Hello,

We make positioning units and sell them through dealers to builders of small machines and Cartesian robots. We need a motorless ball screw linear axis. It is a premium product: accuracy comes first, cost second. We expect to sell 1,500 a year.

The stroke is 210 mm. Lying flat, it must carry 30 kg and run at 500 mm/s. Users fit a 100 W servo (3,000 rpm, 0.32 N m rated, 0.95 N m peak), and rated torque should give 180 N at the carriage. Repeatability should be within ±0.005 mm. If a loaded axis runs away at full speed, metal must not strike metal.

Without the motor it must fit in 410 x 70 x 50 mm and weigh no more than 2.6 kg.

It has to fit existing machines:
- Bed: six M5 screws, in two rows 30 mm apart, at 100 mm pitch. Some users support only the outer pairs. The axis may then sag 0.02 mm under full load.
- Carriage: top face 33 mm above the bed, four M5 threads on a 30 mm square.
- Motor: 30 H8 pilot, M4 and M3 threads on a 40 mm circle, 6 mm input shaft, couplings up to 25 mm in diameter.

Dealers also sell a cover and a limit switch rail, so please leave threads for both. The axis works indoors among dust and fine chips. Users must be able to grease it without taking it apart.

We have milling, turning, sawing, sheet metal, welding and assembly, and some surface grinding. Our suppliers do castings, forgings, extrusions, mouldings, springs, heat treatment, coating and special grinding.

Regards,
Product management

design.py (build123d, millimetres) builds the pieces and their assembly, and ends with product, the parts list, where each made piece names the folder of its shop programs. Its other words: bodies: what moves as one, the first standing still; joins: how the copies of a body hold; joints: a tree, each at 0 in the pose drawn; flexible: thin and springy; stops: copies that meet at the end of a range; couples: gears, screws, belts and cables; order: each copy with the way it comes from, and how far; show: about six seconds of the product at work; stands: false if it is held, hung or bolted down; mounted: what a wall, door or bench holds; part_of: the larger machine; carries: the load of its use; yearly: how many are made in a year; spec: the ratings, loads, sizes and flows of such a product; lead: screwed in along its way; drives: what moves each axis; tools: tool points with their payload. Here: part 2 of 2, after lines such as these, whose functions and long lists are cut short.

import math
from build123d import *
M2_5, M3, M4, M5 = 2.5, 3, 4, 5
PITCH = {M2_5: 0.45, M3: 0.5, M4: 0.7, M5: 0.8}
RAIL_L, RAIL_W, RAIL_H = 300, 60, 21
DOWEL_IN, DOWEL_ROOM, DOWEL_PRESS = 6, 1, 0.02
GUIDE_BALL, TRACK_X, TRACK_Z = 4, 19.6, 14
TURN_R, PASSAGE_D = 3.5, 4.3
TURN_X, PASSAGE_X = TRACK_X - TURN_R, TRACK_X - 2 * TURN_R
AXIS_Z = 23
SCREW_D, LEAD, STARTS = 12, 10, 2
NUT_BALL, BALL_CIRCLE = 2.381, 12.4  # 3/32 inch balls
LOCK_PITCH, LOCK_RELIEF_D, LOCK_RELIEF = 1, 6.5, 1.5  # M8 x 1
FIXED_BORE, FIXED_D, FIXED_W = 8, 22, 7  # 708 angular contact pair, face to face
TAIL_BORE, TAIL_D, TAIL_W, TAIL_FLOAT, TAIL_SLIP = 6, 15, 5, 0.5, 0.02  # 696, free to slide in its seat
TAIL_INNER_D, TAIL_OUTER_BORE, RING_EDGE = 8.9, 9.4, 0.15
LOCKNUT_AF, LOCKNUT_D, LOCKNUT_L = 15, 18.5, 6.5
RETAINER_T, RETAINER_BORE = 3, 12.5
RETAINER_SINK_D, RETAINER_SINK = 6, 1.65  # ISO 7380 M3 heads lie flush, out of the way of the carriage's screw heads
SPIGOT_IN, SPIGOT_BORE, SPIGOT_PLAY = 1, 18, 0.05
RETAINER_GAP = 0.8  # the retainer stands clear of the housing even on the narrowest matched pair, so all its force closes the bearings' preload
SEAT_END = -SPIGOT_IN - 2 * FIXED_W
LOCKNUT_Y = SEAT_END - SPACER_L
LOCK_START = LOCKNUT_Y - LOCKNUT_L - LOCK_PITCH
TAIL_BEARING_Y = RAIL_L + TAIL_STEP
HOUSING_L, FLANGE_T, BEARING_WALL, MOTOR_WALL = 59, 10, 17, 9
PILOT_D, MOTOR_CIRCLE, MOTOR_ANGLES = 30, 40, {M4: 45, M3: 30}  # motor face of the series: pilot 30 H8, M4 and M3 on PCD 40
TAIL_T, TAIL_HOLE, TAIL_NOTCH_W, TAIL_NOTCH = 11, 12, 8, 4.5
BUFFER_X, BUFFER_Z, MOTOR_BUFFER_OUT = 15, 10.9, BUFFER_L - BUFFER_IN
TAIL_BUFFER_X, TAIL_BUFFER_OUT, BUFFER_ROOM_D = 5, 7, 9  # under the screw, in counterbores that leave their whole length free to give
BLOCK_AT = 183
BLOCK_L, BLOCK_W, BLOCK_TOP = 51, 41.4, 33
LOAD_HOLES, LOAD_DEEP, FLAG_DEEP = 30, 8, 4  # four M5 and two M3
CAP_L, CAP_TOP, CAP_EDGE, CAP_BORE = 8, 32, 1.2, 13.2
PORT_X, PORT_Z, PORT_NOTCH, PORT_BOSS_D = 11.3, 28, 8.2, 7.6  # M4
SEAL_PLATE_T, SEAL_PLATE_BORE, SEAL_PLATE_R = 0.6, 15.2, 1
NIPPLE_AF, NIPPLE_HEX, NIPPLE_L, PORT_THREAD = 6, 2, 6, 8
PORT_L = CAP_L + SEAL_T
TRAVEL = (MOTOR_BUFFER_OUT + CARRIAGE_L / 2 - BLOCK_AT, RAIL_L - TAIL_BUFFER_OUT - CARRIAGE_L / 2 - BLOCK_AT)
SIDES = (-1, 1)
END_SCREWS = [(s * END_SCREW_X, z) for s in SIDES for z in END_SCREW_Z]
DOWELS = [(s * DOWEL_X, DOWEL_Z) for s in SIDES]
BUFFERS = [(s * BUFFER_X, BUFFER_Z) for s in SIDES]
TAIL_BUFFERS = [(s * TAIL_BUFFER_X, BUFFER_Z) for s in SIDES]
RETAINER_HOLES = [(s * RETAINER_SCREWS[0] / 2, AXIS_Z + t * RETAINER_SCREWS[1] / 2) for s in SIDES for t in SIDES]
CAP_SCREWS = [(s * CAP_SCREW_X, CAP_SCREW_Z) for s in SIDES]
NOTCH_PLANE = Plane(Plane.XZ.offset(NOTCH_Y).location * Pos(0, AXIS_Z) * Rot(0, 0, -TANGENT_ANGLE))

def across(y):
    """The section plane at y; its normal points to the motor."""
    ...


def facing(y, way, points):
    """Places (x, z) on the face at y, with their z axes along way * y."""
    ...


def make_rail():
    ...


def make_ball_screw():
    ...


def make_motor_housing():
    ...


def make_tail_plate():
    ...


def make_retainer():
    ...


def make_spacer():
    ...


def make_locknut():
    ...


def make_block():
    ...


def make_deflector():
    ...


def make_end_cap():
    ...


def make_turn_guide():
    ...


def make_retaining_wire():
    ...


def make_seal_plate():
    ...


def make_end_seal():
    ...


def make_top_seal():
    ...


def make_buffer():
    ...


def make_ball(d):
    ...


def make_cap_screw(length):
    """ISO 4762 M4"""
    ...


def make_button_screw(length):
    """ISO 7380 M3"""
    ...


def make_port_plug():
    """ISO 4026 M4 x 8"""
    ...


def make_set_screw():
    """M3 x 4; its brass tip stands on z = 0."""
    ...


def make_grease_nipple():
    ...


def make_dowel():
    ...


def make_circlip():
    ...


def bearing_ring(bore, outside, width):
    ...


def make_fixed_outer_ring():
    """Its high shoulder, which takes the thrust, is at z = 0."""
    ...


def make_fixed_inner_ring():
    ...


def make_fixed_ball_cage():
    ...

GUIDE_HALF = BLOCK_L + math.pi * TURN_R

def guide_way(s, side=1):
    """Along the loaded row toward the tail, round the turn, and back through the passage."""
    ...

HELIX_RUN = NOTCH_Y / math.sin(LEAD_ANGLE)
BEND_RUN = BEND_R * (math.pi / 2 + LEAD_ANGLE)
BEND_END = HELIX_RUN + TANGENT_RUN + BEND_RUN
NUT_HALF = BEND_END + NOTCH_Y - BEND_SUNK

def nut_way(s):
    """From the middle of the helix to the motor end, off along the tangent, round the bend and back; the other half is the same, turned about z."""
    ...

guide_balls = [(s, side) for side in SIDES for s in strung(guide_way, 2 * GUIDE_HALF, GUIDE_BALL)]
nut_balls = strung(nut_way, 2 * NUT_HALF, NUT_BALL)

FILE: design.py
if __name__ == "__main__":
    def on_axis(y, way=1):
        return facing(y, way, [(0, AXIS_Z)])[0]

    carriage = Pos(0, BLOCK_AT, 0)
    block_ends = [carriage, carriage * Rot(0, 0, 180)]  # motor end, tail end
    cap_faces = [end * across(-BLOCK_L / 2).location for end in block_ends]
    pair = [on_axis(-SPIGOT_IN, -1), on_axis(SEAT_END)]
    cap, guide, deflector, seal_plate, end_seal, top_seal = make_end_cap(), make_turn_guide(), make_deflector(), make_seal_plate(), make_end_seal(), make_top_seal()
    outer_ring, inner_ring, ball_cage = make_fixed_outer_ring(), make_fixed_inner_ring(), make_fixed_ball_cage()
    wire = make_retaining_wire()
    guide_ball, nut_ball, spacer, buffer, dowel = make_ball(GUIDE_BALL), make_ball(NUT_BALL), make_spacer(), make_buffer(), make_dowel()
    m4x16, m4x14, m3x8, m3x12 = make_cap_screw(16), make_cap_screw(14), make_button_screw(8), make_button_screw(12)

    assembly = Compound(children=[
        Location() * make_rail(),  # Rail-1
        Location() * make_motor_housing(),  # Motor housing-1
        Pos(0, RAIL_L, 0) * make_tail_plate(),  # Tail plate-1
        *[place * dowel for place in facing(DOWEL_IN, -1, DOWELS) + facing(RAIL_L - DOWEL_IN, 1, DOWELS)],  # Dowel
        *[place * m4x16 for place in facing(-FLANGE_T, -1, END_SCREWS)],  # Housing screw
        *[place * m4x14 for place in facing(RAIL_L + TAIL_T - TAIL_NOTCH, 1, END_SCREWS)],  # Tail screw
        across(RETAINER_GAP).location * Pos(0, AXIS_Z) * make_retainer(),  # Retainer-1
        *[place * m3x8 for place in facing(RETAINER_GAP + RETAINER_T - RETAINER_SINK, 1, RETAINER_HOLES)],  # Retainer screw
        *[place * buffer for place in facing(MOTOR_BUFFER_OUT, -1, BUFFERS) + facing(RAIL_L - TAIL_BUFFER_OUT, 1, TAIL_BUFFERS)],  # Buffer
        *[place * outer_ring for place in pair],  # Fixed bearing outer ring
        *[place * ball_cage for place in pair],  # Fixed bearing balls
        *[place * inner_ring for place in pair],  # Fixed bearing inner ring
        on_axis(TAIL_BEARING_Y) * bearing_ring(TAIL_OUTER_BORE, TAIL_D, TAIL_W),  # Tail bearing outer ring-1
        on_axis(TAIL_BEARING_Y) * bearing_ring(TAIL_BORE, TAIL_INNER_D, TAIL_W),  # Tail bearing inner ring-1
        on_axis(TAIL_BEARING_Y + TAIL_W) * make_circlip(),  # Circlip-1
        on_axis(0) * Rot(0, 0, 90 - 360 * BLOCK_AT / LEAD) * make_ball_screw(),  # Ball screw-1
        *[on_axis(y) * spacer for y in (-SPIGOT_IN, LOCKNUT_Y)],  # Spacer
        on_axis(LOCKNUT_Y - LOCKNUT_L) * make_locknut(),  # Locknut-1
        Location((FIXED_BORE / 2, LOCKNUT_Y - LOCKNUT_L / 2, AXIS_Z), (0, 90, 0)) * make_set_screw(),  # Set screw-1
        carriage * make_block(),  # Block-1
        *[end * NOTCH_PLANE.location * deflector for end in block_ends],  # Deflector
        *[carriage * Pos(nut_way(s)) * nut_ball for s in nut_balls],  # Nut ball
        *[carriage * Pos(guide_way(s, side)) * guide_ball for s, side in guide_balls],  # Guide ball
        *[face * cap for face in cap_faces],  # End cap
        *[face * Pos(s * TURN_X, TRACK_Z) * guide for face in cap_faces for s in SIDES],  # Turn guide
        *[end * Pos(0, 0, TRACK_Z) * wire for end in block_ends],  # Retaining wire
        *[face * Pos(0, 0, CAP_L) * seal_plate for face in cap_faces],  # Seal plate
        *[face * Pos(0, 0, CAP_L) * end_seal for face in cap_faces],  # End seal
        *[face * Pos(x, z, CAP_L + SEAL_PLATE_T) * m3x12 for face in cap_faces for x, z in CAP_SCREWS],  # Cap screw
        *[end * across(0).location * top_seal for end in block_ends],  # Top seal
        cap_faces[0] * Pos(PORT_X, PORT_Z, PORT_L) * make_port_plug(),  # Port plug-1
        cap_faces[1] * Pos(PORT_X, PORT_Z, PORT_L) * make_grease_nipple(),  # Grease nipple-1
    ])


def copies(piece, count):
    return [f"{piece}-{k + 1}" for k in range(count)]


def moves(way, start, end, corners):
    """Straight moves along a way, by those of its corners that lie between start and end."""
    stops = [start, *sorted((s for s in corners if min(start, end) + 0.1 < s < max(start, end) - 0.1), reverse=end < start), end]
    return [[round(v, 3) for v in way(b) - way(a)] for a, b in zip(stops, stops[1:])]


def nut_filling():
    """With the motor end's deflector in, the balls are fed from the tail: down the return hole, down the thread's open end, and last into the open notch."""
    bend = [BEND_END - k * BEND_RUN / 7 for k in range(8)]
    balls = sorted((nut_way(s).Y, s, [f"Nut ball-{k + 1}"]) for k, s in enumerate(nut_balls))
    return [
        *({"put": put, "path": [*moves(nut_way, s, BEND_END, bend), [0, BLOCK_L, 0]]} for s, put in sorted(ball[1:] for ball in balls) if HELIX_RUN < s < BEND_END),
        *({"put": put, "from": TAIL, "travel": BLOCK_L / 2 + NUT_BALL - y, "lead": LEAD, "at": AXIS_POINT} for y, s, put in balls if not HELIX_RUN < s < 2 * NUT_HALF - HELIX_RUN),
        *({"put": put, "from": TAIL, "travel": BLOCK_L} for y, s, put in balls if BEND_END <= s < 2 * NUT_HALF - HELIX_RUN)]


def guide_filling():
    """Each ball is pressed in past the retaining wire at the middle of its row, and pushed on round the closed circuit."""
    entry, steps = BLOCK_L / 2, []
    turns = [k * GUIDE_HALF + BLOCK_L + n * math.pi * TURN_R / 8 for k in (0, 1) for n in range(9)]
    for k, (s, side) in enumerate(guide_balls):
        end = entry if s < entry + GUIDE_HALF else entry + 2 * GUIDE_HALF
        along = moves(lambda t: guide_way(t, side), s, end, turns) if abs(end - s) > GUIDE_BALL else []
        steps.append((-abs(end - s), k, {"put": [f"Guide ball-{k + 1}"], "path": [*along, [side * 10, 0, 0]]}))
    return [step for *_, step in sorted(steps)]


def cap_group(name, n, way):
    return {"group": name, "steps": [{"put": [f"End cap-{n}"]}, {"put": [f"Turn guide-{2 * n - 1}", f"Turn guide-{2 * n}"], "from": [0, -way, 0], "travel": 8}]}


def seal_group(name, n, way):
    return {"group": name, "steps": [{"put": [f"Seal plate-{n}"]}, {"put": [f"End seal-{n}"], "from": [0, way, 0], "travel": 5}]}


def bearing(n):
    return [f"Fixed bearing {part}-{n}" for part in ("outer ring", "balls", "inner ring")]


MOTOR, TAIL = [0, -1, 0], [0, 1, 0]
AXIS_POINT = [0, 0, AXIS_Z]
FIXED_BEARING = "angular contact ball bearing 708 A, 8 x 22 x 7, P5, matched face to face"

product = {
    "name": "KK60 ball screw single-axis module, 300 mm rail",
    "yearly": 1500,
    "pieces": {
        "Rail": {"folder": "rail", "material": "steel C45", "finish": "blackened steel"},
        "Motor housing": {"folder": "motor_housing", "material": "aluminium 6061-T6", "finish": "black anodised"},
        "Tail plate": {"folder": "tail_plate", "material": "aluminium 6061-T6", "finish": "black anodised"},
        "Retainer": {"folder": "retainer", "material": "steel C45", "finish": "nickel steel"},
        "Ball screw": {"folder": "ball_screw", "material": "hardened shaft steel", "finish": "bright steel",  # chrome steel shafting, 12 h6, sold straight and 60 HRC to a depth of 2
                       "threads": [{"male": True, "d": FIXED_BORE, "pitch": LOCK_PITCH, "from": [0, 0, LOCK_START], "to": [0, 0, LOCKNUT_Y]}]},
        "Spacer": {"folder": "spacer", "material": "steel C45", "finish": "blackened steel"},
        "Locknut": {"folder": "locknut", "material": "steel C45", "finish": "blackened steel",
                    "threads": [{"male": False, "d": FIXED_BORE, "pitch": LOCK_PITCH, "from": [0, 0, 0], "to": [0, 0, LOCKNUT_L]}]},
        "Block": {"folder": "block", "material": "case-hardening steel 16MnCr5", "finish": "ground steel"},
        "Deflector": {"folder": "deflector", "material": "acetal (POM)", "finish": "white plastic"},
        "End cap": {"folder": "end_cap", "material": "acetal (POM)", "finish": "black plastic"},
        "Turn guide": {"folder": "turn_guide", "material": "acetal (POM)", "finish": "white plastic"},
        "Retaining wire": {"folder": "retaining_wire", "material": "stainless steel 304", "finish": "stainless steel", "flexible": True},  # hard drawn; it bows 2.3 over its span of 65 to let a ball in
        "Seal plate": {"folder": "seal_plate", "material": "stainless steel 304", "finish": "stainless steel"},
        "End seal": {"folder": "end_seal", "material": "rubber NBR", "finish": "black rubber"},
        "Top seal": {"folder": "top_seal", "material": "rubber NBR", "finish": "black rubber"},
        "Buffer": {"folder": "buffer", "material": "TPU", "finish": "black rubber"},
        "Guide ball": {"bought": f"BALL {GUIDE_BALL}"},
        "Nut ball": {"bought": f"BALL {NUT_BALL}"},
        "Fixed bearing outer ring": {"bought": FIXED_BEARING, "material": "bearing steel", "finish": "ground steel", "grams": 6.5},
        "Fixed bearing balls": {"bought": FIXED_BEARING, "material": "steel balls in a brass cage", "finish": "brass", "grams": 2},
        "Fixed bearing inner ring": {"bought": FIXED_BEARING, "material": "bearing steel", "finish": "ground steel", "grams": 3.5},
        "Tail bearing outer ring": {"bought": "BEARING 696"},
        "Tail bearing inner ring": {"bought": "BEARING 696"},
        "Circlip": {"bought": "shaft circlip DIN 471 6 x 0.7, groove 5.7 x 0.8", "material": "spring steel", "finish": "blackened spring steel", "grams": 0.14, "flexible": True},
        "Dowel": {"bought": "hardened dowel pin 3 m6 x 10, steel, ISO 8734", "material": "hardened steel, 60 HRC", "finish": "ground steel", "grams": 0.55},
        "Housing screw": {"bought": "ISO4762 M4x16", "finish": "blackened steel"},
        "Tail screw": {"bought": "ISO4762 M4x14", "finish": "blackened steel"},
        "Retainer screw": {"bought": "ISO7380 M3x8", "finish": "zinc steel"},
        "Cap screw": {"bought": "ISO7380 M3x12", "finish": "blackened steel"},
        "Port plug": {"bought": "ISO4026 M4x8", "finish": "blackened steel"},
        "Set screw": {"bought": "set screw with brass tip M3 x 4, socket 1.5", "material": "steel, 45H", "finish": "black steel", "grams": 0.14,
                      "threads": [{"male": True, "d": M3, "pitch": PITCH[M3], "from": [0, 0, 0.7], "to": [0, 0, 4]}]},
        "Grease nipple": {"bought": "grease nipple M4, straight, long thread of 8, for linear guides", "material": "brass", "finish": "nickel", "grams": 1.6,
                          "threads": [{"male": True, "d": M4, "pitch": PITCH[M4], "from": [0, 0, -PORT_THREAD], "to": [0, 0, 0]}]},
    },
    "bodies": {
        "base": ["Rail-1"],
        "screw": ["Ball screw-1", "Locknut-1", "Set screw-1", "Circlip-1", "Tail bearing inner ring-1", *copies("Spacer", 2), *copies("Fixed bearing inner ring", 2)],
        "block": ["Block-1", "Port plug-1", "Grease nipple-1", *copies("Deflector", 2), *copies("End cap", 2), *copies("Turn guide", 4), *copies("Seal plate", 2),
                  *copies("Retaining wire", 2), *copies("End seal", 2), *copies("Top seal", 2), *copies("Cap screw", 4), *copies("Nut ball", len(nut_balls)), *copies("Guide ball", len(guide_balls))],
    },
    "joins": [
        *[[dowel, "Rail-1", "press"] for dowel in copies("Dowel", 4)],
        ["Buffer-1", "Motor housing-1", "press"], ["Buffer-2", "Motor housing-1", "press"], ["Buffer-3", "Tail plate-1", "press"], ["Buffer-4", "Tail plate-1", "press"],
        *[[seal, "Block-1", "snap"] for seal in copies("Top seal", 2)],
        ["End seal-1", "Seal plate-1", "overmould"], ["End seal-2", "Seal plate-2", "overmould"],
        # The seat is bored K6 and drawn at nominal size. That light press only centres the rings: the retainer holds them, endwise against the shoulder
        *[[ring, "Motor housing-1", "press"] for ring in copies("Fixed bearing outer ring", 2)],
        ["Tail bearing inner ring-1", "Ball screw-1", "press"],  # the journal is ground k5 and drawn at nominal size
        ["Circlip-1", "Ball screw-1", "snap"],
    ],
    "joints": [
        {"name": "screw", "type": "hinge", "on": "base", "moves": "screw", "at": AXIS_POINT, "axis": MOTOR, "range": [360 * t / LEAD for t in TRAVEL]},
        {"name": "stroke", "type": "slide", "on": "base", "moves": "block", "at": [0, BLOCK_AT, TRACK_Z], "axis": TAIL, "range": list(TRAVEL)},
    ],
    # The screw is not self-locking: the motor holds the block, and its brake a standing axis.
    "couples": [{"follows": "stroke", "drive": "screw", "ratio": LEAD / 360, "starts": STARTS, "between": ["Nut ball-1", "Ball screw-1"]}],
    "stops": [{"joint": "stroke", "at": TRAVEL[0], "between": ["End seal-1", "Buffer-1"]}, {"joint": "stroke", "at": TRAVEL[1], "between": ["End seal-2", "Buffer-3"]}],
    # Sold as a bare axis: motor, coupling, brake, encoder, switches and their cables are the customer's.
    "drives": [],
    "part_of": "Cartesian robot or CNC machine",
    "stands": False,
    "mounted": ["Rail-1"],
    "carries": [{"on": ["Block-1"], "newtons": 300}],
    "tools": [{"on": "Block-1", "at": [0, BLOCK_AT, BLOCK_TOP], "payload_kg": 30}],
    # Tightening, with thread locker: cap screws 0.3 N m, retainer screws 0.4 crosswise, housing and tail screws 2.5.
    # The locknut takes 3 N m and is locked by its set screw. Port plug and nipple go in with sealant.
    # The block is filled on a loading sleeve, a tool of the screw's root diameter, which keeps the nut's balls in their groove until the screw pushes it out; the steps leave it out
    "order": [
        cap_group("motor cap", 1, -1), cap_group("tail cap", 2, 1), seal_group("motor seal", 1, -1), seal_group("tail seal", 2, 1),
        {"group": "carriage", "steps": [
            {"put": ["Block-1"]},
            {"put": ["Deflector-1"], "from": MOTOR, "travel": 14},
            *nut_filling(),
            {"put": ["Deflector-2"], "from": TAIL, "travel": 14},
            {"put": ["@motor cap"], "from": MOTOR, "travel": 12},
            {"put": ["@tail cap"], "from": TAIL, "travel": 12},
            *[{"put": [f"Retaining wire-{n}"], "from": [s, 0, 0], "travel": 10} for n, s in ((1, 1), (2, -1))],
            {"put": ["@motor seal"], "from": MOTOR, "travel": 10},
            {"put": ["Cap screw-1", "Cap screw-2", "Port plug-1"], "from": MOTOR, "travel": 16},
            {"put": ["@tail seal"], "from": TAIL, "travel": 10},
            {"put": ["Cap screw-3", "Cap screw-4", "Grease nipple-1"], "from": TAIL, "travel": 16},
            *guide_filling(),
            {"put": ["Ball screw-1"], "from": MOTOR, "travel": 170, "lead": LEAD, "at": AXIS_POINT}]},
        {"group": "fixed end", "steps": [
            {"put": ["Motor housing-1"]},
            {"put": bearing(2), "from": TAIL, "travel": 20},
            {"put": bearing(1), "from": TAIL, "travel": 15},
            {"put": ["Retainer-1"], "from": TAIL, "travel": 10},
            {"put": copies("Retainer screw", 4), "from": TAIL, "travel": 14},
            {"put": copies("Buffer", 2), "from": TAIL, "travel": 10}]},
        {"group": "tail end", "steps": [{"put": ["Tail plate-1"]}, {"put": ["Buffer-3", "Buffer-4"], "from": MOTOR, "travel": 12}]},
        {"put": ["Rail-1"]},
        {"put": ["Dowel-1", "Dowel-2"], "from": MOTOR, "travel": 10},
        {"put": ["Dowel-3", "Dowel-4"], "from": TAIL, "travel": 10},
        {"put": ["@carriage"], "from": TAIL, "travel": 340},
        *[{"put": [f"Top seal-{n}"], "from": [s, 0, 0], "travel": 12} for n, s in ((1, 1), (2, -1))],
        {"put": ["Spacer-1"], "from": MOTOR, "travel": 42},
        {"put": ["@fixed end"], "from": MOTOR, "travel": 50},
        *[{"put": [f"Housing screw-{n}", f"Housing screw-{n + 1}"], "path": [[0, -18, 0], [s * 15, 0, 0]]} for n, s in ((1, -1), (3, 1))],
        {"put": ["Spacer-2"], "from": MOTOR, "travel": 50},
        {"put": ["Locknut-1"], "from": MOTOR, "travel": 45},
        {"put": ["Set screw-1"], "from": [1, 0, 0], "travel": 30},
        {"put": ["Tail bearing outer ring-1", "Tail bearing inner ring-1"], "from": TAIL, "travel": 12},
        {"put": ["Circlip-1"], "from": TAIL, "travel": 8},
        {"put": ["@tail end"], "from": TAIL, "travel": 20},
        {"put": copies("Tail screw", 4), "from": TAIL, "travel": 22},
    ],
    "show": [{"move": {"screw": 360 * (TRAVEL[1] - 2) / LEAD}, "seconds": 1.5}, {"move": {"screw": 360 * (TRAVEL[0] + 2) / LEAD}, "seconds": 2.5}, {"move": {"screw": 0}, "seconds": 2}],
    "spec": {"size": [370, 60, 44.5], "grams": 2350, "mates": [["Motor housing-1", f"PCD {MOTOR_CIRCLE}"], ["Block-1", f"holes {LOAD_HOLES}"]],
             "work": [{"drive": "screw", "by": "motor", "out": "stroke", "travel": 210, "newtons": 180, "rated": 320}],  # a 100 W servo
             "loads": [{"joint": "screw", "newton_metres": 0.95}]},
}
